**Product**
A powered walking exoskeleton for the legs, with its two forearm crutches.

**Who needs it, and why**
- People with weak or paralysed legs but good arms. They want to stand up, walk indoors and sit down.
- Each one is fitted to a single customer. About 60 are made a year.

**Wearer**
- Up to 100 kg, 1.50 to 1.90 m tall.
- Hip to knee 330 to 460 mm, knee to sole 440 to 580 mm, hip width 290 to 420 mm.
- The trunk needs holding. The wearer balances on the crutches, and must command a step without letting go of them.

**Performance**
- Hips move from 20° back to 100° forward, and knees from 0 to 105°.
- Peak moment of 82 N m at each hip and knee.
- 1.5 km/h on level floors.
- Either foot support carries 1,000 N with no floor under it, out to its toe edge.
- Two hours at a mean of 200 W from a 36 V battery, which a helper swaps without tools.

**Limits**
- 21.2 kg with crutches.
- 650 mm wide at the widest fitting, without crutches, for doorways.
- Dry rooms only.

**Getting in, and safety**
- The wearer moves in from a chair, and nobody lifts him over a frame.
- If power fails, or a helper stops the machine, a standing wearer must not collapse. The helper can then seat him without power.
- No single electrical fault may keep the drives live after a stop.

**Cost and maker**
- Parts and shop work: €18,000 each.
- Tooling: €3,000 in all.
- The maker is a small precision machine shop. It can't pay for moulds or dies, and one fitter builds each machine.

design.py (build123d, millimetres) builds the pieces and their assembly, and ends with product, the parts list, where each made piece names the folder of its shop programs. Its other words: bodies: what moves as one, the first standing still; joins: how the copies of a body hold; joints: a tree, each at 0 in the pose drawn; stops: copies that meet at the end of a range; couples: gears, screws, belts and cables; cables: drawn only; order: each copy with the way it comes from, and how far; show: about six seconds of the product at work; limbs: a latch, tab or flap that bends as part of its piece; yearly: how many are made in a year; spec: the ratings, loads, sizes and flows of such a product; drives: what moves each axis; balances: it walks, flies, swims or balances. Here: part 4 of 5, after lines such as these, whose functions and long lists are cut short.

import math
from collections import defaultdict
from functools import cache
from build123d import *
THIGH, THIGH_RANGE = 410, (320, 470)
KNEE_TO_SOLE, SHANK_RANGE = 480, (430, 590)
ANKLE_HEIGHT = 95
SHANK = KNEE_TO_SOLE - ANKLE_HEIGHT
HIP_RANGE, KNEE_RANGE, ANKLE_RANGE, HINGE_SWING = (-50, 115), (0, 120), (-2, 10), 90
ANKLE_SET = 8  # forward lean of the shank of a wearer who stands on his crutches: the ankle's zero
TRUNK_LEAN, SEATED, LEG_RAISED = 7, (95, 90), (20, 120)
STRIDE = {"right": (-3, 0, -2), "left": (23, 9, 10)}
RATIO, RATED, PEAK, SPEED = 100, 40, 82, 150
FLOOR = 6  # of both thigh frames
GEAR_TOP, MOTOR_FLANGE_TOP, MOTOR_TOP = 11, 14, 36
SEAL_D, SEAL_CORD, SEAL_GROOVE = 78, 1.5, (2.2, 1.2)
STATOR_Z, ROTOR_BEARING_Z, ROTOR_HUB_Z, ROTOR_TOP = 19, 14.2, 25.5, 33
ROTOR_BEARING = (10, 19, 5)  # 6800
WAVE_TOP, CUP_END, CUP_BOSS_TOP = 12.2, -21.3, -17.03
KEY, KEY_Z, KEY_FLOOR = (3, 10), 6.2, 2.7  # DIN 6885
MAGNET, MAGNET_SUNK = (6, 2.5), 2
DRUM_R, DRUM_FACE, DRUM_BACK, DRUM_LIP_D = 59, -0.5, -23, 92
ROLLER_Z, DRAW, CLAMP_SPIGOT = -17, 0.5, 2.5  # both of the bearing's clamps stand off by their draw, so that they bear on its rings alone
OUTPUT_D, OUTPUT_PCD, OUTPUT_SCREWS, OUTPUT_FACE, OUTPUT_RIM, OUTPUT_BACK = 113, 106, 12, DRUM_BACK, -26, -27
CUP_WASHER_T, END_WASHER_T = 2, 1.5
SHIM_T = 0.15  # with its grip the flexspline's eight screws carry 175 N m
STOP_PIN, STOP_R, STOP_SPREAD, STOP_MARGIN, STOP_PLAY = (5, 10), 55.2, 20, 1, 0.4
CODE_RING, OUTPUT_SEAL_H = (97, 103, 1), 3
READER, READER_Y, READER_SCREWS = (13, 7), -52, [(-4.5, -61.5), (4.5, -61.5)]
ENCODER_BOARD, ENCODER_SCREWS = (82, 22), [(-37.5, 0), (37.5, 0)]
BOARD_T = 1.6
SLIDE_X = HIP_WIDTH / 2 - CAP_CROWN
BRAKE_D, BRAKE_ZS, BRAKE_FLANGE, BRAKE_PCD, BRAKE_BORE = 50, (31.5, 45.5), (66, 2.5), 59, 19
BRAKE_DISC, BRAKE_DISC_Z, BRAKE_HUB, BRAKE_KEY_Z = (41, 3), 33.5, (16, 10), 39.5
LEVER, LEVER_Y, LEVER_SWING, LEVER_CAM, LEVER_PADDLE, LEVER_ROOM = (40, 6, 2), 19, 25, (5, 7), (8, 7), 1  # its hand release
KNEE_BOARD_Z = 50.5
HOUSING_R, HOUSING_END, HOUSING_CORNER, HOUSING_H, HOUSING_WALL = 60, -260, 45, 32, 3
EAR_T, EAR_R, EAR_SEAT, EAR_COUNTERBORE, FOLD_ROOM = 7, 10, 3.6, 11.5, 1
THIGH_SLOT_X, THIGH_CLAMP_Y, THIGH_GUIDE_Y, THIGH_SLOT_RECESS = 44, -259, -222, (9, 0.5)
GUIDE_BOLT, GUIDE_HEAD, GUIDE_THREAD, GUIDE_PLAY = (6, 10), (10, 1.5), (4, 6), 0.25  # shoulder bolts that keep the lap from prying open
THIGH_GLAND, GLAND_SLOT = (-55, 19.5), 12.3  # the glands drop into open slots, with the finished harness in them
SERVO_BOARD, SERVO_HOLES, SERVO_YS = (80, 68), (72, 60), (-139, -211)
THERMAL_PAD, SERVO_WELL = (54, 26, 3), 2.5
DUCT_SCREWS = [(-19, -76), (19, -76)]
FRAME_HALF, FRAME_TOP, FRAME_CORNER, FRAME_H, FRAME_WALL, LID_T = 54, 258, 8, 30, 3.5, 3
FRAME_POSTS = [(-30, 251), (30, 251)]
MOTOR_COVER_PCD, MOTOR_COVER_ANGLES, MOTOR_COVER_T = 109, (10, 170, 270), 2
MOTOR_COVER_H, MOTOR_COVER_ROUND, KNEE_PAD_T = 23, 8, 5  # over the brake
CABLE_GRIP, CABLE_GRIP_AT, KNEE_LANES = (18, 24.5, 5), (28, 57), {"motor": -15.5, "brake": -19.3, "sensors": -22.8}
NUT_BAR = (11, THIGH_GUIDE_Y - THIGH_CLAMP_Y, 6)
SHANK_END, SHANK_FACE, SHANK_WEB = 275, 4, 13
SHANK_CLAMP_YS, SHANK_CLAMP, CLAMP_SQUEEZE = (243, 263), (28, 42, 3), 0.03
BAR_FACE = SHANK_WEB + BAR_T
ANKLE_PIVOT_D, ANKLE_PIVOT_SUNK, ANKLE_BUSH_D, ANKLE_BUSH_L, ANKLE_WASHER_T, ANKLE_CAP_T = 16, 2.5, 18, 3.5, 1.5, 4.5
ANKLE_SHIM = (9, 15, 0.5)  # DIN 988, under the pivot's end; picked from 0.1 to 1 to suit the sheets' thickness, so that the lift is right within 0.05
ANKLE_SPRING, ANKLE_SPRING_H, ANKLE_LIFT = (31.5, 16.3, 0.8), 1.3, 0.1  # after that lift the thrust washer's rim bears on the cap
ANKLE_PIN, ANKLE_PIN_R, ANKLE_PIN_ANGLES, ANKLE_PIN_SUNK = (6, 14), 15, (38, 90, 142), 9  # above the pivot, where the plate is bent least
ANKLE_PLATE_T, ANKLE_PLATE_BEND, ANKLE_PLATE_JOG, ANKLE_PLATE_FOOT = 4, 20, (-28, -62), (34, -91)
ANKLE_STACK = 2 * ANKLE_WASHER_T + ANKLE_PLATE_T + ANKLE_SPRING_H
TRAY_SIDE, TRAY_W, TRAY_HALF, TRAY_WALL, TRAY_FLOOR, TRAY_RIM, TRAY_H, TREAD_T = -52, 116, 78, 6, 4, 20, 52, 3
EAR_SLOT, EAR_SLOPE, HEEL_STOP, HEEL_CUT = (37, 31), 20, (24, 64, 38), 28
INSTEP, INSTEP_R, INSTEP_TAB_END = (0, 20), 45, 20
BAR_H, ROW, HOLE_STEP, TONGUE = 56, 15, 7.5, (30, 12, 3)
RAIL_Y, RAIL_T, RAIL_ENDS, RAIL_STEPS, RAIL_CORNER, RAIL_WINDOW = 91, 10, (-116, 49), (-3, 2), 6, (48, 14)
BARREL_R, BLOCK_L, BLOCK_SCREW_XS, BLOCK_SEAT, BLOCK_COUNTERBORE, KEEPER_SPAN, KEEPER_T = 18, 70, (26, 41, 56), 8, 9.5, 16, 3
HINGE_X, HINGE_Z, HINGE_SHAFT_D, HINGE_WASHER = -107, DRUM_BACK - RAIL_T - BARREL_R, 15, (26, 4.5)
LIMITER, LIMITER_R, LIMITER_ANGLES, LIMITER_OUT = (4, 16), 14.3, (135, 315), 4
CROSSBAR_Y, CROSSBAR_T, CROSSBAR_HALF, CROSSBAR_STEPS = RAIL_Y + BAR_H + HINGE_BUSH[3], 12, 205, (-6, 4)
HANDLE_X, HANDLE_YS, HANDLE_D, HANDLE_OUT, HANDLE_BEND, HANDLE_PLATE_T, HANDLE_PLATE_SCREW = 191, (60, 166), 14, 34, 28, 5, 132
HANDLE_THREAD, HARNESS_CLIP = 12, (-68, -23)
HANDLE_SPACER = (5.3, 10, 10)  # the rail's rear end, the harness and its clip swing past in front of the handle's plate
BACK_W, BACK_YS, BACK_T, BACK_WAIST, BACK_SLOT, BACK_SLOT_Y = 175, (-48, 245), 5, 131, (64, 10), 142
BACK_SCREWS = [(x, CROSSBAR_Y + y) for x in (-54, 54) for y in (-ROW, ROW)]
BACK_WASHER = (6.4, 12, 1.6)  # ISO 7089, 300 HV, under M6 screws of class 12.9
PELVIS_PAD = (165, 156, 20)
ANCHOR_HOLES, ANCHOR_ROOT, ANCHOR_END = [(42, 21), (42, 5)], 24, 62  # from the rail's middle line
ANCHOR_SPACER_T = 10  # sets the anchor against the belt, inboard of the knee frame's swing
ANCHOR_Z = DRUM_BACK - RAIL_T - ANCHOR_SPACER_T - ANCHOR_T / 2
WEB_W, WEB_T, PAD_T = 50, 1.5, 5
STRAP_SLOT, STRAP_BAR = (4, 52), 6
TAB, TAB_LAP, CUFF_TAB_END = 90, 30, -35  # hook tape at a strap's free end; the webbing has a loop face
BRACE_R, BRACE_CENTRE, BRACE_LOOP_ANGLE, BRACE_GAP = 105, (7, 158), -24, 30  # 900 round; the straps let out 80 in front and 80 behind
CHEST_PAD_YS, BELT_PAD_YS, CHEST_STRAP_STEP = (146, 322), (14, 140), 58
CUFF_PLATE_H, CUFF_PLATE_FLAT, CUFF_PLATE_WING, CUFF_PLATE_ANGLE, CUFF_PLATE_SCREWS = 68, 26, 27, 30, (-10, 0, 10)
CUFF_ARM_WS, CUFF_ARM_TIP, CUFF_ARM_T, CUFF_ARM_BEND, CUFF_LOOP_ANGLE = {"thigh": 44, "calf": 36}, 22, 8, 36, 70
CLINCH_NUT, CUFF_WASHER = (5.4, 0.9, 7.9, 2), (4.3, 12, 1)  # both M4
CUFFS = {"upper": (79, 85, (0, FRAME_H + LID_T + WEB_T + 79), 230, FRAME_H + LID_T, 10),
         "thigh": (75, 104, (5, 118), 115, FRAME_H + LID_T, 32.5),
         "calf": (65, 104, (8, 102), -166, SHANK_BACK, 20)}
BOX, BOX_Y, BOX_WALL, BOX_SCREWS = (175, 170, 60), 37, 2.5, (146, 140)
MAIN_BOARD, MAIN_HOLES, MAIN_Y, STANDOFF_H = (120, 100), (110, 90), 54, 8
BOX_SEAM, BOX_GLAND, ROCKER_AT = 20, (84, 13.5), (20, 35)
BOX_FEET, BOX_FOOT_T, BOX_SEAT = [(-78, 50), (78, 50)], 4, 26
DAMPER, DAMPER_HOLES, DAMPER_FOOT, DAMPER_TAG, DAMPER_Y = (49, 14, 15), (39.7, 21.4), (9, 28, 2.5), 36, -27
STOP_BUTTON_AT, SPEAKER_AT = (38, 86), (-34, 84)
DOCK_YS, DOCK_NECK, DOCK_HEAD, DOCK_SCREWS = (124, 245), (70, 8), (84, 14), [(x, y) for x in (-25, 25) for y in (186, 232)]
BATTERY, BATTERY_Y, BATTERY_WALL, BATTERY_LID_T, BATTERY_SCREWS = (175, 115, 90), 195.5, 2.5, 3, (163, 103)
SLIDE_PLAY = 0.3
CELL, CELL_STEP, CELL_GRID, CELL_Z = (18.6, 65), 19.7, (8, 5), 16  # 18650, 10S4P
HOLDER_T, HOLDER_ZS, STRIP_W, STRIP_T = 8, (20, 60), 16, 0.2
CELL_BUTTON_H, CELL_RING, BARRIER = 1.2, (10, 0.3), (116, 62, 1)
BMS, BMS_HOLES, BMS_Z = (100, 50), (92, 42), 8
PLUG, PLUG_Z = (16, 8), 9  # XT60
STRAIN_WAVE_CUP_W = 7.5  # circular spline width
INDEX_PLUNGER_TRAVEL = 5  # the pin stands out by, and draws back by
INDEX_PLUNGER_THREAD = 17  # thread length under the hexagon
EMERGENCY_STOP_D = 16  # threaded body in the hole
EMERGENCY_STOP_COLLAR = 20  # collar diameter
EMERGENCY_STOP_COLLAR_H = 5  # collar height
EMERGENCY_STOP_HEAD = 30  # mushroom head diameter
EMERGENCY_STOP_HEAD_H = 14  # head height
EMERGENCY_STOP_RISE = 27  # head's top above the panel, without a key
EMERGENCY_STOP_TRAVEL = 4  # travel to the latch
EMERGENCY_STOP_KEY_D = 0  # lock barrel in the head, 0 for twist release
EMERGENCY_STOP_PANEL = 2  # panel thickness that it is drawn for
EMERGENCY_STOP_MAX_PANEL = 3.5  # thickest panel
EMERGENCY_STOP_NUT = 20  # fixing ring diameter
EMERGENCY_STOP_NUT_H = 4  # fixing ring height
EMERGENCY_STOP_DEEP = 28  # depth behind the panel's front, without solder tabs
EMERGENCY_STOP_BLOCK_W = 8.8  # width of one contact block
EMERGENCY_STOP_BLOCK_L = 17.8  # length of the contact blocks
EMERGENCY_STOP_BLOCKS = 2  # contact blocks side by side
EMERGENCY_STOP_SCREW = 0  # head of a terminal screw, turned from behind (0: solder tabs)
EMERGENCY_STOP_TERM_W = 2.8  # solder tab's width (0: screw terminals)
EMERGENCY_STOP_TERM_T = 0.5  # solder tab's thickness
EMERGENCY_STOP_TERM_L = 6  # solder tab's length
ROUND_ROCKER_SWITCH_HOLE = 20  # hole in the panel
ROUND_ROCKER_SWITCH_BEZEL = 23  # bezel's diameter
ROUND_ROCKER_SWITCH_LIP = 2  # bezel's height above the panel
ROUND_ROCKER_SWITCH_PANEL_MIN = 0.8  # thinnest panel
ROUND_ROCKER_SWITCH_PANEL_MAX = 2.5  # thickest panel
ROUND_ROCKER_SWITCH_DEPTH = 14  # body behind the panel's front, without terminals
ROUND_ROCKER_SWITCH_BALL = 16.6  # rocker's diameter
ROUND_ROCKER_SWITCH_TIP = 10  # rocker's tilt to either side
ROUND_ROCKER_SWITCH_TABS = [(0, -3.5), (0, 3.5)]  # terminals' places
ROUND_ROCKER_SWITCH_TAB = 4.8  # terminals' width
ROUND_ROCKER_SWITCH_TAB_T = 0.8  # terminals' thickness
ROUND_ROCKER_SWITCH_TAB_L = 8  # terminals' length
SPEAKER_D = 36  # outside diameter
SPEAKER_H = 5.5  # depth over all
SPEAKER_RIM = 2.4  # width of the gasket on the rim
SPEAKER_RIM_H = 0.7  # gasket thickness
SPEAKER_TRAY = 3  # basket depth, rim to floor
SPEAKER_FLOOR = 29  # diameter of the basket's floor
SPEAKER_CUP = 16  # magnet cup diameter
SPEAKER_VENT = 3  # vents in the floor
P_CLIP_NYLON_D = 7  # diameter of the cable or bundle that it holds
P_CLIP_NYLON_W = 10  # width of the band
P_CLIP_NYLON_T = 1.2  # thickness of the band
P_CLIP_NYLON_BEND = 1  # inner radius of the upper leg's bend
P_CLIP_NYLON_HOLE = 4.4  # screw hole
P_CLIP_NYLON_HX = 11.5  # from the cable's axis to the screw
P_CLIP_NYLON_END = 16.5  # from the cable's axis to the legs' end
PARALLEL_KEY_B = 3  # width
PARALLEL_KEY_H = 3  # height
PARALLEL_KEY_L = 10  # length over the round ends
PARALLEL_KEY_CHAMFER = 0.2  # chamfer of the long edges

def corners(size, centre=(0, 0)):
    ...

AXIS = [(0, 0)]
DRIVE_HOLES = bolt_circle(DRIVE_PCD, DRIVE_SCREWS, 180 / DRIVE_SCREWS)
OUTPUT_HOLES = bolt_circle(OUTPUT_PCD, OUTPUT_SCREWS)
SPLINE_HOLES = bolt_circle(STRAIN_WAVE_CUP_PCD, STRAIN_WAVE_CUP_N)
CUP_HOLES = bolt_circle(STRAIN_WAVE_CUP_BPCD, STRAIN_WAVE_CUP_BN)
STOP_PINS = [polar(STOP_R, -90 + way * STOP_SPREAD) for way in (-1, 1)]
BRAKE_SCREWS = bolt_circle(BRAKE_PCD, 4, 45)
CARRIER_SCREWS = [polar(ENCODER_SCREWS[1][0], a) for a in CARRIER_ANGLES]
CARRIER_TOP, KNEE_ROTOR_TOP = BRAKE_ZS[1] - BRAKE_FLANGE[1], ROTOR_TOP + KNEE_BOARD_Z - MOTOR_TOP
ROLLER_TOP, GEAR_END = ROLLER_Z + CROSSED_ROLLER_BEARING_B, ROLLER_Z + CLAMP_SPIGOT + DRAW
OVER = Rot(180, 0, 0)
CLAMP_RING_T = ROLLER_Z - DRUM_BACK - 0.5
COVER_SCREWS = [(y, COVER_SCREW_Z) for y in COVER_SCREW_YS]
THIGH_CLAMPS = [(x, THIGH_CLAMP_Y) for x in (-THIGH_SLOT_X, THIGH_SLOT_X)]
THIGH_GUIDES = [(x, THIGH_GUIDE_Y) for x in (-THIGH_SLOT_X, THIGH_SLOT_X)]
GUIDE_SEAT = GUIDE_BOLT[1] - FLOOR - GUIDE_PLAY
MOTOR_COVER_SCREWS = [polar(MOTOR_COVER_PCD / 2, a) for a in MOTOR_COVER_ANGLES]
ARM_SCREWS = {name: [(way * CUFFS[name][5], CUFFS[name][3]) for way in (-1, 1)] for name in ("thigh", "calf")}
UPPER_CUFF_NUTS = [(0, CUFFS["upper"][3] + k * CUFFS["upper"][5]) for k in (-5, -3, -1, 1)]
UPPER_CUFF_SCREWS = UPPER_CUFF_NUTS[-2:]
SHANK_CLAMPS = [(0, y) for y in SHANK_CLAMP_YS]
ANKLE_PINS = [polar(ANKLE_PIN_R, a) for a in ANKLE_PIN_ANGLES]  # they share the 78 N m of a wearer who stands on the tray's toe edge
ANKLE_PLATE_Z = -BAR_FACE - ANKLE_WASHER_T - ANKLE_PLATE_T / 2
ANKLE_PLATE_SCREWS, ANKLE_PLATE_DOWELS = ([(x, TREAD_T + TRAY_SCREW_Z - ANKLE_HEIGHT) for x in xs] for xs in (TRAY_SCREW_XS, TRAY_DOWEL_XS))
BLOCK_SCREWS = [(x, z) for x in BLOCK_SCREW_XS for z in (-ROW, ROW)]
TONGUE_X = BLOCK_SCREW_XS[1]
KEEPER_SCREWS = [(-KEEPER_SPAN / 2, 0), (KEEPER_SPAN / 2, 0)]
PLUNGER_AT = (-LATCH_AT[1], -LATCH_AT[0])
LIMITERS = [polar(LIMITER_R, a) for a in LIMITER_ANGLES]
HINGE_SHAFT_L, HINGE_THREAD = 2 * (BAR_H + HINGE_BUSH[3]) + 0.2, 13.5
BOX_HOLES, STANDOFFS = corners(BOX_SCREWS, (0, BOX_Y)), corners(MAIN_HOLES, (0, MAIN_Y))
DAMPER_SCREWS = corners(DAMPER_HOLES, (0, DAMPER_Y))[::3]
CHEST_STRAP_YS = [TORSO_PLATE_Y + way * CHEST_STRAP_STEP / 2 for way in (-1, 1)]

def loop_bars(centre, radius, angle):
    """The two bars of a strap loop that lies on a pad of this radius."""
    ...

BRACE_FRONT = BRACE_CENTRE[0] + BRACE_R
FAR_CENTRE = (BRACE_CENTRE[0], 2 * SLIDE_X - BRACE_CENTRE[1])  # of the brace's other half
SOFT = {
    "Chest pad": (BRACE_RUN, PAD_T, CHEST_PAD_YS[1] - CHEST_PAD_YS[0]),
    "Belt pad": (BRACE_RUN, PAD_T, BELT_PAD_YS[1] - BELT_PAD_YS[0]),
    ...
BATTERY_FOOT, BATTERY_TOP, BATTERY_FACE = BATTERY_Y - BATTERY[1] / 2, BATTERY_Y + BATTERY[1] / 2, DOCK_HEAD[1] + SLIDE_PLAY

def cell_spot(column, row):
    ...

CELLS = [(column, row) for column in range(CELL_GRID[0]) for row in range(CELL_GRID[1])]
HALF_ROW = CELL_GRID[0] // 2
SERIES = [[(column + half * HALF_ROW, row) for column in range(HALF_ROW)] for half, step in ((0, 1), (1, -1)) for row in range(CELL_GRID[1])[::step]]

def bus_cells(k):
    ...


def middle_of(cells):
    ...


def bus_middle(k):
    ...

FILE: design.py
def make_emergency_stop_head():
    with BuildPart() as head:
        with Locations((0, 0, EMERGENCY_STOP_RISE - EMERGENCY_STOP_HEAD_H / 2)):
            Cylinder(EMERGENCY_STOP_HEAD / 2, EMERGENCY_STOP_HEAD_H)
        fillet(head.edges().group_by(Axis.Z)[-1], 0.5 * EMERGENCY_STOP_HEAD_H)
        fillet(head.edges().group_by(Axis.Z)[0], 1.5)
        with Locations((0, 0, EMERGENCY_STOP_COLLAR_H - 0.8)):
            Cylinder(0.41 * EMERGENCY_STOP_D, EMERGENCY_STOP_RISE - EMERGENCY_STOP_COLLAR_H - 2, align=(Align.CENTER, Align.CENTER, Align.MIN))
        if EMERGENCY_STOP_KEY_D:
            with Locations((0, 0, EMERGENCY_STOP_RISE - 1)):
                Cylinder(EMERGENCY_STOP_KEY_D / 2, 5, align=(Align.CENTER, Align.CENTER, Align.MIN))
            with Locations((0, 0, EMERGENCY_STOP_RISE + 4)):
                Box(2, 0.55 * EMERGENCY_STOP_KEY_D, 6, mode=Mode.SUBTRACT)  # keyway
        else:
            with BuildSketch(Plane.XY.offset(EMERGENCY_STOP_RISE)):  # arrows that show the way to turn
                for a in (0, 120, 240):
                    SlotArc(CenterArc((0, 0), 0.19 * EMERGENCY_STOP_HEAD, a, 60), 0.035 * EMERGENCY_STOP_HEAD)
                    with Locations(Location((0.19 * EMERGENCY_STOP_HEAD * math.cos(math.radians(a)), 0.19 * EMERGENCY_STOP_HEAD * math.sin(math.radians(a)), 0), (0, 0, a + 30))):
                        RegularPolygon(0.07 * EMERGENCY_STOP_HEAD, 3)
            extrude(amount=-0.7, mode=Mode.SUBTRACT)
    return head.part


def make_emergency_stop_nut():
    with BuildPart() as nut:
        with Locations((0, 0, -EMERGENCY_STOP_PANEL - EMERGENCY_STOP_NUT_H / 2)):
            Cylinder(EMERGENCY_STOP_NUT / 2, EMERGENCY_STOP_NUT_H)
            with PolarLocations(EMERGENCY_STOP_NUT / 2, 12):
                Cylinder(0.05 * EMERGENCY_STOP_NUT, EMERGENCY_STOP_NUT_H, mode=Mode.SUBTRACT)
            Cylinder(EMERGENCY_STOP_D / 2, EMERGENCY_STOP_NUT_H, mode=Mode.SUBTRACT)
    return nut.part


def make_emergency_stop_contacts():
    top = -EMERGENCY_STOP_MAX_PANEL - EMERGENCY_STOP_NUT_H - 2
    with BuildPart() as contacts:
        with Locations((0, 0, top - 3)):
            Box(EMERGENCY_STOP_COLLAR, EMERGENCY_STOP_COLLAR, 6)  # coupling on the body's end
        fillet(contacts.edges().filter_by(Axis.Z), 2)
        with Locations((0, 0, (top - 6 - EMERGENCY_STOP_DEEP) / 2)):
            with GridLocations(EMERGENCY_STOP_BLOCK_W, 0, EMERGENCY_STOP_BLOCKS, 1):
                Box(EMERGENCY_STOP_BLOCK_W - 0.3, EMERGENCY_STOP_BLOCK_L, EMERGENCY_STOP_DEEP + top - 6)
        if EMERGENCY_STOP_SCREW:
            with GridLocations(EMERGENCY_STOP_BLOCK_W, EMERGENCY_STOP_BLOCK_L, EMERGENCY_STOP_BLOCKS, 2):
                with Locations((0, 0, 8 - EMERGENCY_STOP_DEEP)):
                    Box(4.5, 12, 4.5, mode=Mode.SUBTRACT)  # the wire goes in at the block's end
            with GridLocations(EMERGENCY_STOP_BLOCK_W, EMERGENCY_STOP_BLOCK_L - 10, EMERGENCY_STOP_BLOCKS, 2):
                with Locations((0, 0, -EMERGENCY_STOP_DEEP)):
                    Cylinder(EMERGENCY_STOP_SCREW / 2 + 0.5, 6, mode=Mode.SUBTRACT)
                with Locations((0, 0, 2.2 - EMERGENCY_STOP_DEEP)):
                    Cylinder(EMERGENCY_STOP_SCREW / 2, 2.4)  # terminal screw, sunk
                with Locations((0, 0, 1 - EMERGENCY_STOP_DEEP)):
                    Box(EMERGENCY_STOP_SCREW, 1, 1.6, mode=Mode.SUBTRACT)
        else:
            with Locations((0, 0, -EMERGENCY_STOP_DEEP - EMERGENCY_STOP_TERM_L / 2)):
                with GridLocations(EMERGENCY_STOP_BLOCK_W, EMERGENCY_STOP_BLOCK_L - 1.6 * EMERGENCY_STOP_TERM_W, EMERGENCY_STOP_BLOCKS, 2):
                    Box(EMERGENCY_STOP_TERM_W, EMERGENCY_STOP_TERM_T, EMERGENCY_STOP_TERM_L)
    return contacts.part


def make_round_rocker_switch_body():
    r, down = ROUND_ROCKER_SWITCH_HOLE / 2 - 0.15, (Align.CENTER, Align.CENTER, Align.MAX)
    with BuildPart() as body:
        Cylinder(ROUND_ROCKER_SWITCH_BEZEL / 2, ROUND_ROCKER_SWITCH_LIP, align=(Align.CENTER, Align.CENTER, Align.MIN))
        fillet(body.edges().group_by(Axis.Z)[-1], ROUND_ROCKER_SWITCH_LIP / 2)
        Cylinder(r, ROUND_ROCKER_SWITCH_DEPTH, align=down)
        with BuildSketch(Plane.XZ):
            for s in (-1, 1):
                with BuildLine():
                    Polyline((s * (r - 1), -ROUND_ROCKER_SWITCH_PANEL_MIN), (s * (r + 0.15), -ROUND_ROCKER_SWITCH_PANEL_MIN), (s * (r + 0.9), -ROUND_ROCKER_SWITCH_PANEL_MAX - 0.4), (s * (r - 0.2), -ROUND_ROCKER_SWITCH_DEPTH + 1), (s * (r - 1), -ROUND_ROCKER_SWITCH_DEPTH + 1), close=True)
                make_face()
        extrude(amount=2.5, both=True)  # sprung wings: their slope grips the hole's back edge at any panel thickness
        Sphere(ROUND_ROCKER_SWITCH_BALL / 2 + 0.2, mode=Mode.SUBTRACT)  # the seat that the rocker tips in
        with Locations(*[(x, y, 0.5 - ROUND_ROCKER_SWITCH_DEPTH) for x, y in ROUND_ROCKER_SWITCH_TABS]):
            Box(ROUND_ROCKER_SWITCH_TAB, ROUND_ROCKER_SWITCH_TAB_T, ROUND_ROCKER_SWITCH_TAB_L + 0.5, align=down)
        with Locations(*[Location((x, y, 3 - ROUND_ROCKER_SWITCH_DEPTH - ROUND_ROCKER_SWITCH_TAB_L), (90, 0, 0)) for x, y in ROUND_ROCKER_SWITCH_TABS]):
            Cylinder(ROUND_ROCKER_SWITCH_TAB / 6, 2, mode=Mode.SUBTRACT)
    return body.part


def make_round_rocker_switch_rocker():
    r, up = ROUND_ROCKER_SWITCH_BALL / 2, ROUND_ROCKER_SWITCH_LIP - 0.2
    with BuildPart() as rocker:
        with Locations(Location((0, 0, 0), (ROUND_ROCKER_SWITCH_TIP, 0, 0))):
            Sphere(r)  # a ball cut to a rocker, so that it tips in its seat without a gap
            with Locations((0, 0, -r / 2)):
                Box(2 * r, 2 * r, r, align=(Align.CENTER, Align.CENTER, Align.MAX), mode=Mode.SUBTRACT)
            for side, align in ((1, Align.MIN), (-1, Align.MAX)):
                with Locations(Location((0, 0, up), (side * ROUND_ROCKER_SWITCH_TIP, 0, 0))):
                    Box(3 * r, 3 * r, 2 * r, align=(Align.CENTER, align, Align.MIN), mode=Mode.SUBTRACT)
            with Locations(Location((0, 0, up), (ROUND_ROCKER_SWITCH_TIP, 0, 0))):
                with Locations((0, r / 2, 0)):
                    Box(r / 12, r / 3, 0.4, mode=Mode.SUBTRACT)  # I
            with Locations(Location((0, 0, up), (-ROUND_ROCKER_SWITCH_TIP, 0, 0))):
                with Locations((0, -r / 2, 0)):
                    Torus(r / 6, r / 24, mode=Mode.SUBTRACT)  # O
    return rocker.part


def make_speaker_basket():
    a, b, g = SPEAKER_D / 2 - SPEAKER_RIM - 0.8, SPEAKER_FLOOR / 2, -SPEAKER_RIM_H
    with BuildPart() as basket:
        with BuildSketch(Plane.XZ):  # 0.5 mm sheet, pressed to a tray with a flat rim
            with BuildLine():
                Polyline((0, -SPEAKER_TRAY), (b, -SPEAKER_TRAY), (a, g), (SPEAKER_D / 2, g), (SPEAKER_D / 2, g - 0.5), (a + 0.5, g - 0.5), (b + 0.4, -SPEAKER_TRAY - 0.5), (0, -SPEAKER_TRAY - 0.5), close=True)
            make_face()
        revolve(axis=Axis.Z)
        with PolarLocations((SPEAKER_CUP + SPEAKER_FLOOR) / 4, 6):
            Cylinder(SPEAKER_VENT / 2, 100, mode=Mode.SUBTRACT)
        with Locations((0, 0, -SPEAKER_H)):
            Cylinder(SPEAKER_CUP / 2, SPEAKER_H - SPEAKER_TRAY, align=(Align.CENTER, Align.CENTER, Align.MIN))  # the magnet in its cup
        fillet(basket.edges().group_by(Axis.Z)[0], 0.5)
    return basket.part


def make_speaker_cone():
    a, g, c = SPEAKER_D / 2 - SPEAKER_RIM, -SPEAKER_RIM_H, SPEAKER_CUP * 0.36
    roll, low = 0.07 * SPEAKER_D, -SPEAKER_TRAY + 0.6
    with BuildPart() as cone:
        with BuildSketch(Plane.XZ):  # rim, roll, cone and dome: one curve drawn twice, 0.25 mm apart
            with BuildLine():
                for up in (0, 0.25):
                    Line((a - 0.02, g + up), (a - 0.8, g + up))
                    ThreePointArc((a - 0.8, g + up), (a - 0.8 - roll / 2, g + up + 0.1 * roll), (a - 0.8 - roll, g + up))
                    Line((a - 0.8 - roll, g + up), (c, low + up))
                    ThreePointArc((c, low + up), (c / 2, low + up + 0.19 * c), (0, low + up + 0.25 * c))
                Line((a - 0.02, g), (a - 0.02, g + 0.25))
                Line((0, low + 0.25 * c), (0, low + 0.25 * c + 0.25))
            make_face()
        revolve(axis=Axis.Z)
    return cone.part


def make_speaker_gasket():
    with BuildPart() as gasket:
        Cylinder(SPEAKER_D / 2, SPEAKER_RIM_H, align=(Align.CENTER, Align.CENTER, Align.MAX))
        Cylinder(SPEAKER_D / 2 - SPEAKER_RIM, SPEAKER_RIM_H, align=(Align.CENTER, Align.CENTER, Align.MAX), mode=Mode.SUBTRACT)
    return gasket.part


def make_speaker_terminals():
    wide = (SPEAKER_FLOOR - SPEAKER_CUP) / 2 - 0.6
    with BuildPart() as terminals:
        with Locations((0, -(SPEAKER_FLOOR + SPEAKER_CUP) / 4, -SPEAKER_TRAY - 0.5)):
            Box(SPEAKER_CUP * 0.38, wide, 0.6, align=(Align.CENTER, Align.CENTER, Align.MAX))
        with Locations((-SPEAKER_CUP * 0.1, -(SPEAKER_FLOOR + SPEAKER_CUP) / 4, -SPEAKER_TRAY - 1.1), (SPEAKER_CUP * 0.1, -(SPEAKER_FLOOR + SPEAKER_CUP) / 4, -SPEAKER_TRAY - 1.1)):
            Cylinder(min(wide, SPEAKER_CUP * 0.2) * 0.4, 0.2, align=(Align.CENTER, Align.CENTER, Align.MAX))  # solder
    return terminals.part


def make_p_clip_nylon_band():
    r, b = P_CLIP_NYLON_D / 2 + P_CLIP_NYLON_T / 2, P_CLIP_NYLON_BEND + P_CLIP_NYLON_T / 2  # to the middle of the band: the loop, the upper leg's bend
    zl, zu = r + P_CLIP_NYLON_T / 2, 1.5 * P_CLIP_NYLON_T + 0.2
    fall = math.asin((zl - zu - b) / (r + b))
    xb = (r + b) * math.cos(fall)
    deg = math.degrees(fall)
    with BuildPart() as band:
        with BuildLine(Plane.XZ) as path:
            Line((P_CLIP_NYLON_END, P_CLIP_NYLON_T / 2), (0, P_CLIP_NYLON_T / 2))
            CenterArc((0, zl), r, -90, -270 - deg)
            CenterArc((xb, zu + b), b, 180 - deg, 90 + deg)
            Line((xb, zu), (P_CLIP_NYLON_END, zu))
        with BuildSketch(Plane(origin=(P_CLIP_NYLON_END, 0, P_CLIP_NYLON_T / 2), x_dir=(0, 1, 0), z_dir=(-1, 0, 0))):
            Rectangle(P_CLIP_NYLON_W, P_CLIP_NYLON_T)
        sweep(path=path.line)
        with Locations((P_CLIP_NYLON_HX, 0)):
            Cylinder(P_CLIP_NYLON_HOLE / 2, 10, mode=Mode.SUBTRACT)
        fillet(band.edges().filter_by(Axis.Z).group_by(Axis.X)[-1], 0.4 * P_CLIP_NYLON_W)  # the legs' rounded ends
    return band.part


def make_parallel_key_key():
    with BuildPart() as key:
        with BuildSketch():
            SlotOverall(PARALLEL_KEY_L, PARALLEL_KEY_B)
        extrude(amount=PARALLEL_KEY_H)
        chamfer(key.faces().sort_by(Axis.Z)[0].edges() + key.faces().sort_by(Axis.Z)[-1].edges(), PARALLEL_KEY_CHAMFER)
    return key.part


# ---- Assembly: every copy's place, body and step
PLACES, BODIES, JOINS, ORDER = defaultdict(list), defaultdict(list, waist=[]), [], []
JOINTS, STOPS, COUPLES, DRIVES = [], [], [], []
SIDES = ("right", "left")
HANDS = {"right": 1, "left": -1}  # undoes the mirror for what lies the same way round in both legs
HANDED = ("Thigh housing", "Knee frame", "Shank", "Ankle plate", "Hip bracket", "Waist block", "Leg block", "Torso upright", "Torso plate")
TABS = ("Upper tab", "Thigh tab", "Calf tab", "Foot tab", "Back tab", "Front tab")
TURNED_OVER = ("Frame lid", "Depth rail", "Belt anchor", "Anchor spacer", "Cuff plate", "Thigh cuff arm", "Calf cuff arm", *SOFT, *TABS)  # the same piece serves on the left
TURNED_ROUND = ("Motor leads", "Crutch tube", "Crutch leg", "Cuff stem", "Snap button", "Grip core", "Grip", "Forearm cuff", "Remote housing", "Remote board", "Remote lid", "Foot tray", "Tread", "Harness clip")
UP, DOWN, LEVEL = (0, 0, 1), (0, 0, -1), Rot(-90, 0, 0)


def sided(side, vector):
    return [round(v, 4) for v in (-vector.X if side == "left" else vector.X, vector.Y, vector.Z)]


def point(side, frame, *at):
    return sided(side, (frame * Pos(*at or (0, 0, 0))).position)


def direction(side, frame, way):
    return sided(side, (frame * Pos(*way)).position - frame.position)


class Group:
    """What is built aside as one. Places are given as on the right side, and mirrored for the left."""

    def __init__(self, name, side="right"):
        self.name, self.side, self.steps = name, side, []

    def put(self, piece, body, places, way=UP, travel=60, **words):
        piece += f" {self.side}" * (piece in HANDED)
        several, names = isinstance(places, list), []
        for place in places if several else [places]:
            step = words or {"from": direction(self.side, place, way), "travel": travel}
            if self.side == "left":
                (x, y, z), (a, b, c) = place.position, place.orientation
                place = Location((-x, y, z), (a, -b, -c)) * Rot(0, 180 * (piece in TURNED_OVER), 180 * (piece in TURNED_ROUND))
            PLACES[piece].append(place)
            names.append(f"{piece}-{len(PLACES[piece])}")
        BODIES[body] += names
        if words.get("along_with"):
            self.steps[-1]["put"] += names
        else:
            self.steps.append({"put": list(names), **(step if self.steps else {})})
        return names if several else names[0]

    def also(self, piece, body, place):
        """A further part of the bought unit that was put last."""
        return self.put(piece, body, place, along_with=True)

    def pattern(self, piece, body, frame, spots, z, way=1, travel=None):
        """Screws and their like, at height z, coming from the frame's +Z (way 1) or -Z."""
        travel = travel or float(piece.rpartition("x")[2]) + 2
        return self.put(piece, body, [frame * Pos(x, y, z) * Rot(90 - 90 * way, 0, 0) for x, y in spots], UP, travel)

    def take(self, group, frame=None, way=UP, travel=80, **words):
        ORDER.append({"group": group.name, "steps": group.steps})
        step = words or {"from": direction(group.side, frame, way), "travel": travel}
        self.steps.append({"put": ["@" + group.name], **(step if self.steps else {})})


def join(copies, to, how):
    JOINS.extend([copy, to, how] for copy in ([copies] if isinstance(copies, str) else copies))


def joint(side, name, kind, on, moves, frame, axis, span=None, drawn=0, **words):
    JOINTS.append({"name": name, "type": kind, "on": on, "moves": moves, "at": point(side, frame), "axis": axis, **({"range": [v - drawn for v in span]} if span else {}), **words})


def flexed(side, angles):
    """The joint values at which hip and knee are bent so far."""
    return {f"{side} {name}": angle - drawn for name, angle, drawn in zip(("hip", "knee"), angles, STRIDE[side])}


def leg_frames(side):
    """The frames of thigh, knee, shank, ankle and foot."""
    hip, knee, ankle = STRIDE[side]
    thigh = PELVIS * Rot(0, 0, hip)
    lower = thigh * Pos(0, -THIGH)
    shank = lower * Rot(0, 0, -knee)
    bar = shank * Pos(0, -SHANK)
    return thigh, lower, shank, bar, bar * Rot(0, 0, ANKLE_SET - ankle)


HIP_HEIGHT = ANKLE_HEIGHT + (THIGH + SHANK) * math.cos(math.radians(STRIDE["right"][0] - TRUNK_LEAN))
PELVIS = Plane((-SLIDE_X, 0, HIP_HEIGHT), x_dir=(0, -1, 0), z_dir=(-1, 0, 0)).location * Rot(0, 0, -TRUNK_LEAN)
BACK = PELVIS * Pos(HINGE_X - BARREL_R - CROSSBAR_T - BACK_T, 0, -SLIDE_X) * Rot(0, -90, 0)
PACK = BACK * Pos(0, BATTERY_Y, BATTERY_FACE)


def build_drive(group, name, fixed, output, frame, drum_frame, carrier, drum_piece, cap, axis, sense, brake=False):
    """One drive, into the thigh frame that carries it."""
    side, rotor = group.side, f"{name} rotor"
    shaft_piece, shaft_top, board_z = ("Brake shaft", KNEE_ROTOR_TOP, KNEE_BOARD_Z) if brake else ("Rotor shaft", ROTOR_TOP, MOTOR_TOP)
    keyway = lambda z: frame * Plane((0, KEY_FLOOR, z), x_dir=UP, z_dir=(0, 1, 0)).location
    join(group.pattern("Dowel 5x10", fixed, frame, STOP_PINS, FLOOR - STOP_PIN[1]), carrier, "press")
    group.put("Output encoder head", fixed, frame)
    group.pattern("Button screw M2.5x6", fixed, frame, READER_SCREWS, FLOOR + 2)
    group.put("Gear housing", fixed, frame)

    drum = Group(f"{name} drum", side)
    link = drum.put(drum_piece, output, drum_frame)
    join(drum.put("Output encoder ring", output, drum_frame * Pos(0, 0, DRUM_FACE - CODE_RING[2])), link, "glue")
    drum.put("Crossed roller outer ring", output, drum_frame * Pos(0, 0, ROLLER_Z), DOWN)
    drum.also("Crossed roller inner ring", fixed, frame * Pos(0, 0, ROLLER_Z))
    join(drum.put("Output seal", output, drum_frame * Pos(0, 0, ROLLER_TOP)), link, "press")
    group.take(drum, frame, DOWN)
    group.put("Clamp ring", fixed, frame * Pos(0, 0, ROLLER_Z - CLAMP_RING_T), DOWN)
    group.put("Circular spline", fixed, frame)
    group.pattern("Cap screw M3x30", fixed, frame, SPLINE_HOLES, STRAIN_WAVE_CUP_W)
    flange = group.put("Output flange", output, drum_frame, DOWN)
    group.pattern("Cap screw M3x10", output, drum_frame, OUTPUT_HOLES, OUTPUT_RIM, -1)
    group.put("Friction shim", output, drum_frame * Pos(0, 0, CUP_END - SHIM_T))
    cup = group.put("Flexspline", output, drum_frame)
    group.put("Flexspline washer", output, drum_frame * Pos(0, 0, CUP_BOSS_TOP))
    group.pattern("Cap screw M3x12", output, drum_frame, CUP_HOLES, CUP_BOSS_TOP + CUP_WASHER_T)

    motor = Group(f"{name} motor", side)
    housing = motor.put("Motor housing", fixed, frame)
    for k in range(2):
        seat = frame * Pos(0, 0, ROTOR_BEARING_Z + k * ROTOR_BEARING[2])
        join(motor.put("Rotor bearing outer ring", fixed, seat), housing, "glue")
        motor.also("Rotor bearing inner ring", rotor, seat)
    seat = frame * Pos(0, 0, STATOR_Z) * Rot(0, 0, 90)
    stator = motor.put("Motor stator", fixed, seat)
    join(stator, housing, "glue")
    motor.also("Motor windings", fixed, seat)
    motor.also("Motor leads", fixed, seat)
    spindle = Group(f"{name} spindle", side)
    shaft = spindle.put(shaft_piece, rotor, frame)
    hub = spindle.put("Rotor hub", rotor, frame)
    magnets = spindle.put("Motor rotor", rotor, seat)
    join(hub, shaft, "press")
    join(magnets, hub, "glue")
    join(spindle.put("Encoder magnet", rotor, frame * Pos(0, 0, shaft_top - MAGNET_SUNK)), shaft, "glue")
    motor.take(spindle, frame, UP)
    motor.put("Rotor spacer", rotor, frame * Pos(0, 0, WAVE_TOP), DOWN)
    motor.put("Key", rotor, keyway(KEY_Z), path=[direction(side, frame, way) for way in ((0, 4, 0), (0, 0, -20))])
    wave = motor.put("Wave generator", rotor, frame, DOWN)
    motor.put("Shaft end washer", rotor, frame * Pos(0, 0, -END_WASHER_T), DOWN)
    motor.pattern("Button screw M3x8", rotor, frame, AXIS, -END_WASHER_T, -1)
    motor.put("O-ring", fixed, frame * Pos(0, 0, GEAR_TOP + SEAL_GROOVE[1] / 2), DOWN)
    group.take(motor, frame, UP)
    group.pattern("Cap screw M4x14", fixed, frame, DRIVE_HOLES, MOTOR_FLANGE_TOP)
    if brake:
        group.put("Key", rotor, keyway(BRAKE_KEY_Z), path=[direction(side, frame, way) for way in ((0, 4, 0), (0, 0, 20))])
        group.put("Brake carrier", fixed, frame)
        group.pattern("Button screw M2.5x12", fixed, frame, CARRIER_SCREWS, CARRIER_TOP)
        group.put("Knee brake", fixed, frame)
        group.also("Brake disc", rotor, frame)
        release, cam = f"{side} brake release", frame * Pos(0, LEVER_Y)
        group.also("Brake lever", release, cam * Rot(0, 0, -HANDS[side] * LEVER_SWING))
        joint(side, release, "hinge", fixed, release, cam * Pos(0, 0, BRAKE_ZS[1]), direction(side, frame, UP), (0, LEVER_SWING))
        group.pattern("Button screw M3x6", fixed, frame, BRAKE_SCREWS, BRAKE_ZS[1])
    group.put("Encoder board", fixed, frame * Pos(0, 0, board_z + BOARD_T) * OVER, DOWN)
    group.pattern("Button screw M2.5x6", fixed, frame, ENCODER_SCREWS, board_z + BOARD_T)
    join(group.put(cap, output, drum_frame, DOWN), flange, "snap")
    joint(side, rotor, "hinge", fixed, rotor, frame, axis)
    COUPLES.append({"follows": rotor, "drive": name, "ratio": sense * RATIO, "between": [wave, cup], "unit": True})
    DRIVES.append({"joint": name, "by": [stator, magnets], "rated": RATED, "peak": PEAK, "speed": SPEED, "brake": brake})
    return link


def cuff_frame(name, frame):
    return frame * Pos(0, CUFFS[name][3]) * LEVEL * Pos(*CUFFS[name][2])


def buckle(group, body, frame, centre, radius, angle):
    a, b = map(Vector, loop_bars(centre, radius, angle))
    return group.put("Strap loop", body, frame * Pos((a + b) / 2) * Rot(0, 0, angle), (1, 0, 0))


def hook_tab(group, name, body, place, strap):
    join(group.put(f"{name} tab", body, place, in_place="wound"), strap, "sew")


def lay_gland(group, body, frame, spot, outside, inside):
    """Gland and nut come on the harness, and drop into their slot in a wall across X."""
    way = math.copysign(1, outside)
    group.put("Cable gland", body, frame * Plane.YZ.location * Pos(*spot, outside) * Rot(0, 90 - 90 * way, 0), (0, 1, 0), 25)
    group.pattern("Gland nut", body, frame * Plane.YZ.location, [spot], inside, -way, 10)


def build_cuff(group, name, body, frame, screw):
    """An arm behind the leg, its plate, the pad and two straps that close through a loop."""
    radius, _, _, height, face, _ = CUFFS[name]
    title, middle = name.capitalize(), cuff_frame(name, frame)
    group.put(f"{title} cuff arm", body, frame * Pos(0, height) * LEVEL, (0, 1, 0))
    group.pattern(screw, body, frame, ARM_SCREWS[name], -face - CUFF_ARM_T, -1)
    plate = group.put("Cuff plate", body, middle * Pos(-radius, 0), (1, 0, 0), 20)
    group.pattern("Countersunk screw M3x10", body, middle * Plane.YZ.location, [(y, 0) for y in CUFF_PLATE_SCREWS], -radius)
    pad = group.put(f"{title} cuff pad", body, middle, in_place="wound")
    loop = buckle(group, body, middle, (0, 0), radius, CUFF_LOOP_ANGLE)
    straps = [group.put(f"{title} {kind}", body, middle, in_place="threaded") for kind in ("loop strap", "strap")]
    join(straps, pad, "sew")
    join(straps, plate, "tie")  # every tied strap is folded round its bar and sewn to itself
    join(straps[0], loop, "tie")
    hook_tab(group, title, body, middle * Rot(0, 0, CUFF_TAB_END), straps[1])

def build_leg(side):
    thigh, lower, shank, bar, foot = leg_frames(side)
    hip_body, upper_body, lower_body, shank_body, bar_body, foot_body = (f"{side} {name}" for name in ("pelvis side", "upper thigh", "lower thigh", "shank", "lower shank", "foot"))
    hip, knee, ankle = STRIDE[side]

    leg = Group(f"{side} leg", side)
    housing = leg.put("Thigh housing", upper_body, thigh)
    joint(side, f"{side} hip", "hinge", hip_body, upper_body, thigh, [-1, 0, 0], HIP_RANGE, hip)
    build_drive(leg, f"{side} hip", upper_body, hip_body, thigh, PELVIS, housing, "Hip bracket", "Hip cap", [-1, 0, 0], 1)
    leg.put("Cable duct", upper_body, thigh, DOWN)
    leg.pattern("Tapping screw 2.9x13", upper_body, thigh, DUCT_SCREWS, FLOOR)

    below = Group(f"{side} knee unit", side)
    frame = below.put("Knee frame", lower_body, lower)
    knee_joint = len(JOINTS)
    joint(side, f"{side} knee", "hinge", lower_body, shank_body, lower, [1, 0, 0], KNEE_RANGE, knee)
    beam = build_drive(below, f"{side} knee", lower_body, shank_body, lower * OVER, shank * OVER, frame, "Shank", "Knee cap", [1, 0, 0], -1, brake=True)
    ORDER.append({"group": below.name, "steps": below.steps})
    leg.steps.insert(1, {"put": ["@" + below.name], "from": direction(side, thigh, DOWN), "travel": 80})
    leg.put("Nut bar", upper_body, [thigh * Pos(x, y, -FLOOR - NUT_BAR[2]) for x, y in THIGH_CLAMPS], DOWN)
    clamps = leg.pattern("Button screw M6x16", upper_body, thigh, THIGH_CLAMPS, EAR_SEAT)
    guides = leg.pattern("Shoulder bolt", upper_body, thigh, THIGH_GUIDES, GUIDE_SEAT + GUIDE_PLAY, 1, 20)
    for y in SERVO_YS:
        join(leg.put("Thermal pad", upper_body, thigh * Pos(0, y, FLOOR - SERVO_WELL)), housing, "glue")
        leg.put("Servo board", upper_body, thigh * Pos(0, y, FLOOR))
        leg.pattern("Button screw M3x6", upper_body, thigh, corners(SERVO_HOLES, (0, y)), FLOOR + BOARD_T)
    lay_gland(leg, upper_body, thigh, THIGH_GLAND, -HOUSING_R, HOUSING_WALL - HOUSING_R)
    joint(side, f"{side} thigh length", "slide", upper_body, lower_body, thigh * Pos(0, THIGH_CLAMP_Y), direction(side, thigh, (0, -1, 0)), THIGH_RANGE, THIGH, after=flexed(side, LEG_RAISED), holds_by=[f"Nut bar-{len(PLACES['Nut bar'])}", frame])
    JOINTS.insert(knee_joint, JOINTS.pop())
    STOPS.extend({"joint": f"{side} thigh length", "at": end - THIGH, "between": [frame, pin]} for end, pin in zip(THIGH_RANGE, (clamps[0], guides[0])))
    cover = Group(f"{side} thigh cover", side)
    shell = cover.put("Thigh cover", upper_body, thigh)
    for way in (-1, 1):
        join(cover.pattern("Insert M3x5", upper_body, thigh * Plane.YZ.location, COVER_SCREWS, way * (HOUSING_R - HOUSING_WALL), way), shell, "press")
    leg.take(cover, thigh, UP)
    for way in (-1, 1):
        leg.pattern("Button screw M3x8", upper_body, thigh * Plane.YZ.location, COVER_SCREWS, way * HOUSING_R, way)
    inner = -FRAME_H - LID_T
    join(leg.put("Cable grip", lower_body, lower * Pos(HANDS[side] * CABLE_GRIP_AT[0], CABLE_GRIP_AT[1]) * Plane.YZ.location, (0, -1, 0)), frame, "glue")
    lid = Group(f"{side} frame lid", side)
    sheet = lid.put("Frame lid", lower_body, lower * Pos(0, 0, inner + LID_T / 2))
    join(lid.pattern("Clinch nut", lower_body, lower, UPPER_CUFF_NUTS, -FRAME_H, 1, 10), sheet, "press")
    hooked = {"at": point(side, lower, 0, -DRUM_R, -FRAME_H), "axis": direction(side, lower, (-HANDS[side], 0, 0)), "angle": 20}  # under the brake's lever
    leg.take(lid, turn=hooked, path=[direction(side, lower, way) for way in ((0, -16, 0), (0, 0, -60))])
    leg.pattern("Button screw M4x10", lower_body, lower, FRAME_POSTS, inner, -1)
    dome = leg.put("Motor cover", lower_body, lower * Pos(0, 0, inner), DOWN)
    leg.pattern("Button screw M3x10", lower_body, lower, MOTOR_COVER_SCREWS, inner - MOTOR_COVER_T, -1)
    join(leg.put("Knee pad", lower_body, lower * Pos(0, 0, inner - MOTOR_COVER_H - KNEE_PAD_T), DOWN), dome, "glue")

    boot = Group(f"{side} ankle unit", side)
    face = bar * Pos(0, 0, -BAR_FACE)
    slider = boot.put("Ankle bar", bar_body, face)
    pins = boot.pattern("Dowel 6x14", bar_body, face, ANKLE_PINS, ANKLE_PIN_SUNK, -1)
    join(pins, slider, "press")
    boot.put("Friction washer", bar_body, face * Pos(0, 0, -ANKLE_WASHER_T), DOWN)
    plate = boot.put("Ankle plate", foot_body, foot, DOWN)
    join(boot.put("Ankle bush", foot_body, foot * Pos(0, 0, ANKLE_PLATE_Z - ANKLE_BUSH_L / 2), DOWN), plate, "glue")
    stack = face * Pos(0, 0, ANKLE_SPRING_H - ANKLE_STACK) * OVER
    washer = boot.put("Thrust washer", bar_body, stack * Pos(0, 0, -ANKLE_WASHER_T))
    boot.put("Disc spring", bar_body, stack)
    boot.put("Ankle shim", bar_body, face * Pos(0, 0, ANKLE_PIVOT_SUNK - ANKLE_SHIM[2]), DOWN)
    boot.put("Ankle cap", bar_body, face * Pos(0, 0, -ANKLE_STACK), DOWN)
    boot.pattern("Button screw M8x25", bar_body, face, AXIS, -ANKLE_STACK - ANKLE_CAP_T, -1)
    sole = foot * Pos(0, TREAD_T - ANKLE_HEIGHT, TRAY_SIDE - TRAY_W / 2) * LEVEL
    tray = boot.put("Foot tray", foot_body, sole, (0, 1, 0))
    for pin, spot in zip(("Dowel 5x10", "Diamond pin 5x10"), ANKLE_PLATE_DOWELS):
        join(boot.pattern(pin, foot_body, foot, [spot], TRAY_SIDE - TRAY_WALL), tray, "press")
    boot.pattern("Button screw M6x10", foot_body, foot, ANKLE_PLATE_SCREWS, TRAY_SIDE + ANKLE_PLATE_T)
    join(boot.put("Tread", foot_body, sole * Pos(0, 0, -TREAD_T), DOWN), tray, "glue")
    instep = sole * Pos(EAR_SLOT[0], 0, EAR_SLOT[1]) * Rot(0, EAR_SLOPE, 0) * Pos(0, 0, STRAP_SLOT[0] / 2 + 0.25) * Plane.YZ.location
    strap = boot.put("Foot strap", foot_body, instep, in_place="threaded")
    join(strap, tray, "tie")
    hook_tab(boot, "Foot", foot_body, instep * Pos(*INSTEP) * Rot(0, 0, INSTEP_TAB_END), strap)
    leg.take(boot, bar, DOWN)
    clamp = leg.put("Shank clamp", shank_body, shank * OVER * Pos(0, 0, BAR_FACE - CLAMP_SQUEEZE))
    clamps = leg.pattern("Cap screw M6x22", shank_body, shank * OVER, SHANK_CLAMPS, BAR_FACE - CLAMP_SQUEEZE + SHANK_CLAMP[2])
    joint(side, f"{side} shank length", "slide", shank_body, bar_body, shank * Pos(0, -SHANK_END, -SHANK_WEB), direction(side, shank, (0, -1, 0)), SHANK_RANGE, KNEE_TO_SOLE, after=flexed(side, LEG_RAISED), holds_by=[clamp, slider])
    STOPS.extend({"joint": f"{side} shank length", "at": end - KNEE_TO_SOLE, "between": [slider, other]} for end, other in zip(SHANK_RANGE, (beam, clamps[0])))
    joint(side, f"{side} ankle", "hinge", bar_body, foot_body, face, [1, 0, 0], ANKLE_RANGE, ankle, after=flexed(side, LEG_RAISED), holds_by=[washer, plate])
    STOPS.extend({"joint": f"{side} ankle", "at": end - ankle, "between": [plate, pins[0]]} for end in ANKLE_RANGE)

    build_cuff(leg, "thigh", lower_body, lower, "Button screw M4x20")
    build_cuff(leg, "calf", shank_body, shank, "Button screw M4x16")
    middle = cuff_frame("upper", lower)
    loop = buckle(leg, lower_body, middle, (0, 0), CUFFS["upper"][0], CUFF_LOOP_ANGLE)
    strap = leg.put("Upper strap", lower_body, middle, in_place="threaded")
    pad = leg.put("Upper cuff pad", lower_body, middle, in_place="wound")
    join(pad, strap, "sew")
    join(strap, loop, "tie")
    hook_tab(leg, "Upper", lower_body, middle * Rot(0, 0, CUFF_TAB_END), strap)
    leg.pattern("Large washer M4", lower_body, lower, UPPER_CUFF_SCREWS, inner - WEB_T, -1, 10)
    leg.pattern("Button screw M4x8", lower_body, lower, UPPER_CUFF_SCREWS, inner - WEB_T - CUFF_WASHER[2], -1)
    return leg


def screw_on_block(group, body, block, thickness):
    """Six screws from the wedge's side, and the keeper behind the slot."""
    face = block * Plane.XZ.location
    group.pattern("Cap screw M5x20", body, face, BLOCK_SCREWS, -BLOCK_SEAT)
    keeper = face * Pos(TONGUE_X, 0, -BARREL_R - thickness) * OVER
    group.put("Keeper", body, keeper, UP, 20)
    group.pattern("Button screw M4x20", body, keeper, KEEPER_SCREWS, KEEPER_T)


def build_hinge(robot, side):
    body = f"{side} pelvis side"
    upper = PELVIS * Plane((HINGE_X, CROSSBAR_Y, HINGE_Z), x_dir=(0, 0, -1), z_dir=(0, 1, 0)).location
    lower = PELVIS * Plane((HINGE_X, RAIL_Y, HINGE_Z), x_dir=(1, 0, 0), z_dir=(0, -1, 0)).location
    robot.side = side
    fixed = robot.put("Waist block", "waist", upper, (0, -1, 0))
    screw_on_block(robot, "waist", upper, CROSSBAR_T)
    limiters = robot.pattern("Dowel 4x16", "waist", upper, LIMITERS, LIMITER[1] - LIMITER_OUT - BAR_H / 2, -1)
    join(limiters, fixed, "press")
    wing = Group(f"{side} rail", side)
    block = wing.put("Leg block", body, lower)
    for way in (-1, 1):
        join(wing.pattern("Hinge bush", body, lower, AXIS, way * BAR_H / 2, way, 15), block, "press")
    rail = PELVIS * Pos(0, RAIL_Y)
    wing.put("Depth rail", body, rail * Pos(0, 0, DRUM_BACK - RAIL_T / 2))
    screw_on_block(wing, body, lower, RAIL_T)
    wing.put("Anchor spacer", body, rail * Pos(0, 0, DRUM_BACK - RAIL_T - ANCHOR_SPACER_T / 2), DOWN)
    wing.put("Belt anchor", body, rail * Pos(0, 0, ANCHOR_Z), DOWN)
    wing.pattern("Button screw M5x25", body, rail, ANCHOR_HOLES, DRUM_BACK)
    clip = PELVIS * Pos(HARNESS_CLIP[0], RAIL_Y + HARNESS_CLIP[1], DRUM_BACK)
    wing.put("Harness clip", body, clip * Rot(0, 0, 90) * Pos(-P_CLIP_NYLON_HX, 0))
    wing.pattern("Button screw M4x10", body, clip, AXIS, 2 * P_CLIP_NYLON_T + 0.2)
    robot.take(wing, lower, UP)
    robot.put("Hinge shaft", "waist", upper * Pos(0, 0, BAR_H / 2 - HINGE_SHAFT_L), UP, 120)
    for z, way in ((BAR_H / 2, 1), (BAR_H / 2 - HINGE_SHAFT_L, -1)):
        robot.pattern("Hinge washer", "waist", upper, AXIS, z, way, 10)
        robot.pattern("Countersunk screw M6x16", "waist", upper, AXIS, z + way * HINGE_WASHER[1], way)
    seat = upper * Pos(*PLUNGER_AT, INDEX_PLUNGER_THREAD - BAR_H / 2)
    robot.put("Index plunger body", "waist", seat)
    pin = robot.also("Index plunger pin", f"{side} latch", seat)
    upward = direction(side, upper, UP)
    joint(side, f"{side} latch", "slide", "waist", f"{side} latch", seat, upward, (0, INDEX_PLUNGER_TRAVEL))
    # The waist is opened with the robot seated; lengths and ankle are moved with the foot off the floor.
    joint(side, f"{side} waist hinge", "hinge", "waist", body, lower, upward if side == "left" else [-v for v in upward], (0, HINGE_SWING),
          after={f"{side} latch": INDEX_PLUNGER_TRAVEL, **flexed(side, SEATED)}, holds_by=[pin, block])
    STOPS.extend({"joint": f"{side} waist hinge", "at": end, "between": [block, limiters[0]]} for end in (0, HINGE_SWING))


def build_brace(robot):
    """Two halves, shut to a ring. The left half's straps go through the right half's loops in front, and hook onto its ties behind;
    behind the belt lies the pelvis pad. The tabs are pulled off before the waist opens, and the limp straps then hang down."""
    right, left = (f"{side} pelvis side" for side in SIDES)
    at = lambda y: PELVIS * Pos(0, y) * LEVEL
    pads = {}
    for side in SIDES:
        robot.side = side
        pads[side] = {name: robot.put(f"{name} pad", f"{side} pelvis side", at(sum(ys) / 2), in_place="wound") for name, ys in (("Chest", CHEST_PAD_YS), ("Belt", BELT_PAD_YS))}
    plates, anchors = [f"Torso plate {side}-1" for side in SIDES], ["Belt anchor-1", "Belt anchor-2"]
    for name, y, holders, long in [("Chest", y, plates, "Front strap") for y in CHEST_STRAP_YS] + [("Belt", RAIL_Y, anchors, "Belt tie")]:
        robot.side = "right"
        loop = buckle(robot, right, at(y), BRACE_CENTRE, BRACE_R, BRACE_LOOP_ANGLE)
        short = robot.put(f"{name} loop strap", right, at(y), in_place="threaded")
        join(short, holders[0], "tie")
        join(short, loop, "tie")
        robot.side = "left"
        strap = robot.put(long, left, at(y), in_place="threaded")
        join(strap, holders[1], "tie")
        join(strap, pads["left"][name], "sew")
        join(short, pads["right"][name], "sew")
        hook_tab(robot, "Front", left, at(y) * Pos(BRACE_FRONT + 1.5 * WEB_T, BRACE_CENTRE[1] + TAB / 2), strap)
    for y in CHEST_STRAP_YS:
        behind, ties = at(y) * Rot(0, 180, 0), []
        for side, piece, plate in zip(SIDES, ("Chest tie", "Back strap"), plates):
            robot.side = side
            ties.append(robot.put(piece, f"{side} pelvis side", behind, in_place="threaded"))
            join(ties[-1], plate, "tie")
            join(ties[-1], pads[side]["Chest"], "sew")
        hook_tab(robot, "Back", left, behind * Pos(*FAR_CENTRE), ties[1])


def build_back(robot):
    robot.put("Crossbar", "waist", BACK * Pos(0, CROSSBAR_Y, -BACK_T - CROSSBAR_T))
    plate = robot.put("Back plate", "waist", BACK * Pos(0, 0, -BACK_T))
    robot.pattern("Washer M6", "waist", BACK, BACK_SCREWS, 0, 1, 10)
    robot.pattern("Cap screw M6x16", "waist", BACK, BACK_SCREWS, BACK_WASHER[2])
    for x in (-HANDLE_X, HANDLE_X):
        seat = BACK * Pos(x, 0, HANDLE_SPACER[2] - BACK_T)
        robot.pattern("Handle spacer", "waist", seat, [(0, HANDLE_PLATE_SCREW), (0, HANDLE_YS[1])], -HANDLE_SPACER[2], 1, 10)
        robot.put("Handle plate", "waist", seat)
        robot.pattern("Button screw M5x25", "waist", seat, [(0, HANDLE_PLATE_SCREW)], HANDLE_PLATE_T)
        robot.put("Handle", "waist", seat * Pos(0, 0, HANDLE_PLATE_T))
        robot.pattern("Cap screw M5x30", "waist", seat, [(0, HANDLE_YS[1])], -CROSSBAR_T / 2 - HANDLE_SPACER[2], -1)
        robot.pattern("Countersunk screw M5x16", "waist", seat, [(0, HANDLE_YS[0])], 0, -1)
    robot.pattern("Standoff", "waist", BACK, STANDOFFS, 0, 1, 10)
    robot.put("Main board", "waist", BACK * Pos(0, MAIN_Y, STANDOFF_H))
    robot.pattern("Button screw M3x6", "waist", BACK, STANDOFFS, STANDOFF_H + BOARD_T)
    robot.put("Damping resistor", "waist", BACK * Pos(0, DAMPER_Y))
    robot.pattern("Button screw M3x6", "waist", BACK, DAMPER_SCREWS, DAMPER_FOOT[2])
    robot.put("Box base", "waist", BACK)
    robot.pattern("Cap screw M4x8", "waist", BACK, BOX_FEET, BOX_FOOT_T, 1, 30)
    for way in (-1, 1):
        lay_gland(robot, "waist", BACK, BOX_GLAND, way * (BOX[0] / 2 + SLIDE_PLAY), way * (BOX[0] / 2 - BOX_WALL - SLIDE_PLAY))
    dock = robot.put("Battery dock", "waist", BACK, UP, 80)
    robot.pattern("Cap screw M4x8", "waist", BACK, DOCK_SCREWS, 4, 1, 20)
    join(robot.put("Dock plug", "waist", PACK * Pos(0, -BATTERY[1] / 2, PLUG_Z) * LEVEL), dock, "glue")
    box = Group("control box")
    shell = box.put("Control box", "waist", BACK)
    seat = BACK * Pos(*SPEAKER_AT, BOX[2] - BOX_WALL)
    box.put("Speaker basket", "waist", seat, DOWN)
    box.also("Speaker cone", "waist", seat)
    box.also("Speaker terminals", "waist", seat)
    join(box.also("Speaker gasket", "waist", seat), shell, "glue")
    seat = BACK * Pos(*STOP_BUTTON_AT, BOX[2])
    box.put("Emergency stop body", "waist", seat)
    box.also("Emergency stop head", "stop button", seat)
    box.put("Emergency stop nut", "waist", seat, DOWN)
    box.put("Emergency stop contacts", "waist", seat, DOWN)
    joint("right", "stop button", "slide", "waist", "stop button", seat, direction("right", seat, DOWN), (0, EMERGENCY_STOP_TRAVEL))
    seat = BACK * Pos(-BOX[0] / 2, *ROCKER_AT) * Rot(0, -90, 0)
    join(box.put("Power switch body", "waist", seat), shell, "snap")
    box.also("Power switch rocker", "power switch", seat)
    joint("right", "power switch", "hinge", "waist", "power switch", seat, direction("right", seat, (-1, 0, 0)), (0, 2 * ROUND_ROCKER_SWITCH_TIP))
    robot.take(box, BACK, UP)
    robot.pattern("Cap screw M4x30", "waist", BACK, BOX_HOLES, BOX_SEAT, 1, 70)
    join(robot.put("Pelvis pad", "waist", BACK * Pos(0, BOX_Y, -BACK_T - PELVIS_PAD[2]), DOWN), plate, "glue")


def build_battery():
    cells = Group("cell block")
    holders = [cells.put("Cell holder", "battery", PACK * Pos(0, 0, HOLDER_ZS[0]))]
    inverted = lambda column, row: (row + column // HALF_ROW) % 2
    names = dict(zip(CELLS, cells.put("Cell", "battery", [PACK * Pos(*cell_spot(*cell), CELL_Z + CELL[1] * inverted(*cell)) * Rot(180 * inverted(*cell), 0, 0) for cell in CELLS], DOWN, 80)))
    holders.append(cells.put("Cell holder", "battery", PACK * Pos(0, 0, HOLDER_ZS[1])))
    for holder in holders:
        join(names.values(), holder, "glue")
    for group in SERIES:
        z, way = (CELL_BUTTON_H - CELL_RING[1], DOWN) if inverted(*group[0]) else (CELL[1] - CELL_BUTTON_H, UP)
        join([names[cell] for cell in group], cells.put("Insulating rings", "battery", PACK * Pos(*middle_of(group), CELL_Z + z), way), "glue")
    strips = []
    for k in range(len(SERIES) + 1):
        welded = bus_cells(k)
        columns, lines = map(set, zip(*welded))
        bus = cells.put(f"Bus strip {len(columns)}x{len(lines)}", "battery", PACK * Pos(*bus_middle(k), CELL_Z + (CELL[1] if k % 2 else -STRIP_T)), UP if k % 2 else DOWN)
        join([names[cell] for cell in welded], bus, "weld")
        strips.append(bus)
    join(strips[2:-1:2], cells.put("Barrier sheet", "battery", PACK * Pos(0, 0, CELL_Z - STRIP_T - BARRIER[2]), DOWN), "glue")
    pack, lid = Group("battery"), Group("battery lid")
    case = pack.put("Battery case", "battery", PACK)
    pack.take(cells, PACK, DOWN, 100)
    join(pack.put("Battery socket", "battery", PACK * Pos(0, -BATTERY[1] / 2, PLUG_Z) * LEVEL, DOWN), case, "glue")
    lid.put("Battery lid", "battery", PACK)
    lid.put("Battery protection board", "battery", PACK * Pos(0, 0, BMS_Z))
    lid.pattern("Tapping screw 2.9x8", "battery", PACK, corners(BMS_HOLES), BMS_Z + BOARD_T)
    pack.take(lid, PACK, DOWN)
    pack.pattern("Tapping screw 2.9x13", "battery", PACK, corners(BATTERY_SCREWS), 0, -1)
    # At home the battery sits on the dock's foot, under the latch; a hand holds it only on its way out.
    joint("right", "battery", "slide", "waist", "battery", PACK, direction("right", PACK, (0, 1, 0)), (0, 135), comes_out=True, after={"battery latch": 4}, holds_by="hand")
    STOPS.append({"joint": "battery", "at": 0, "between": [case, "Battery dock-1"]})
    return pack
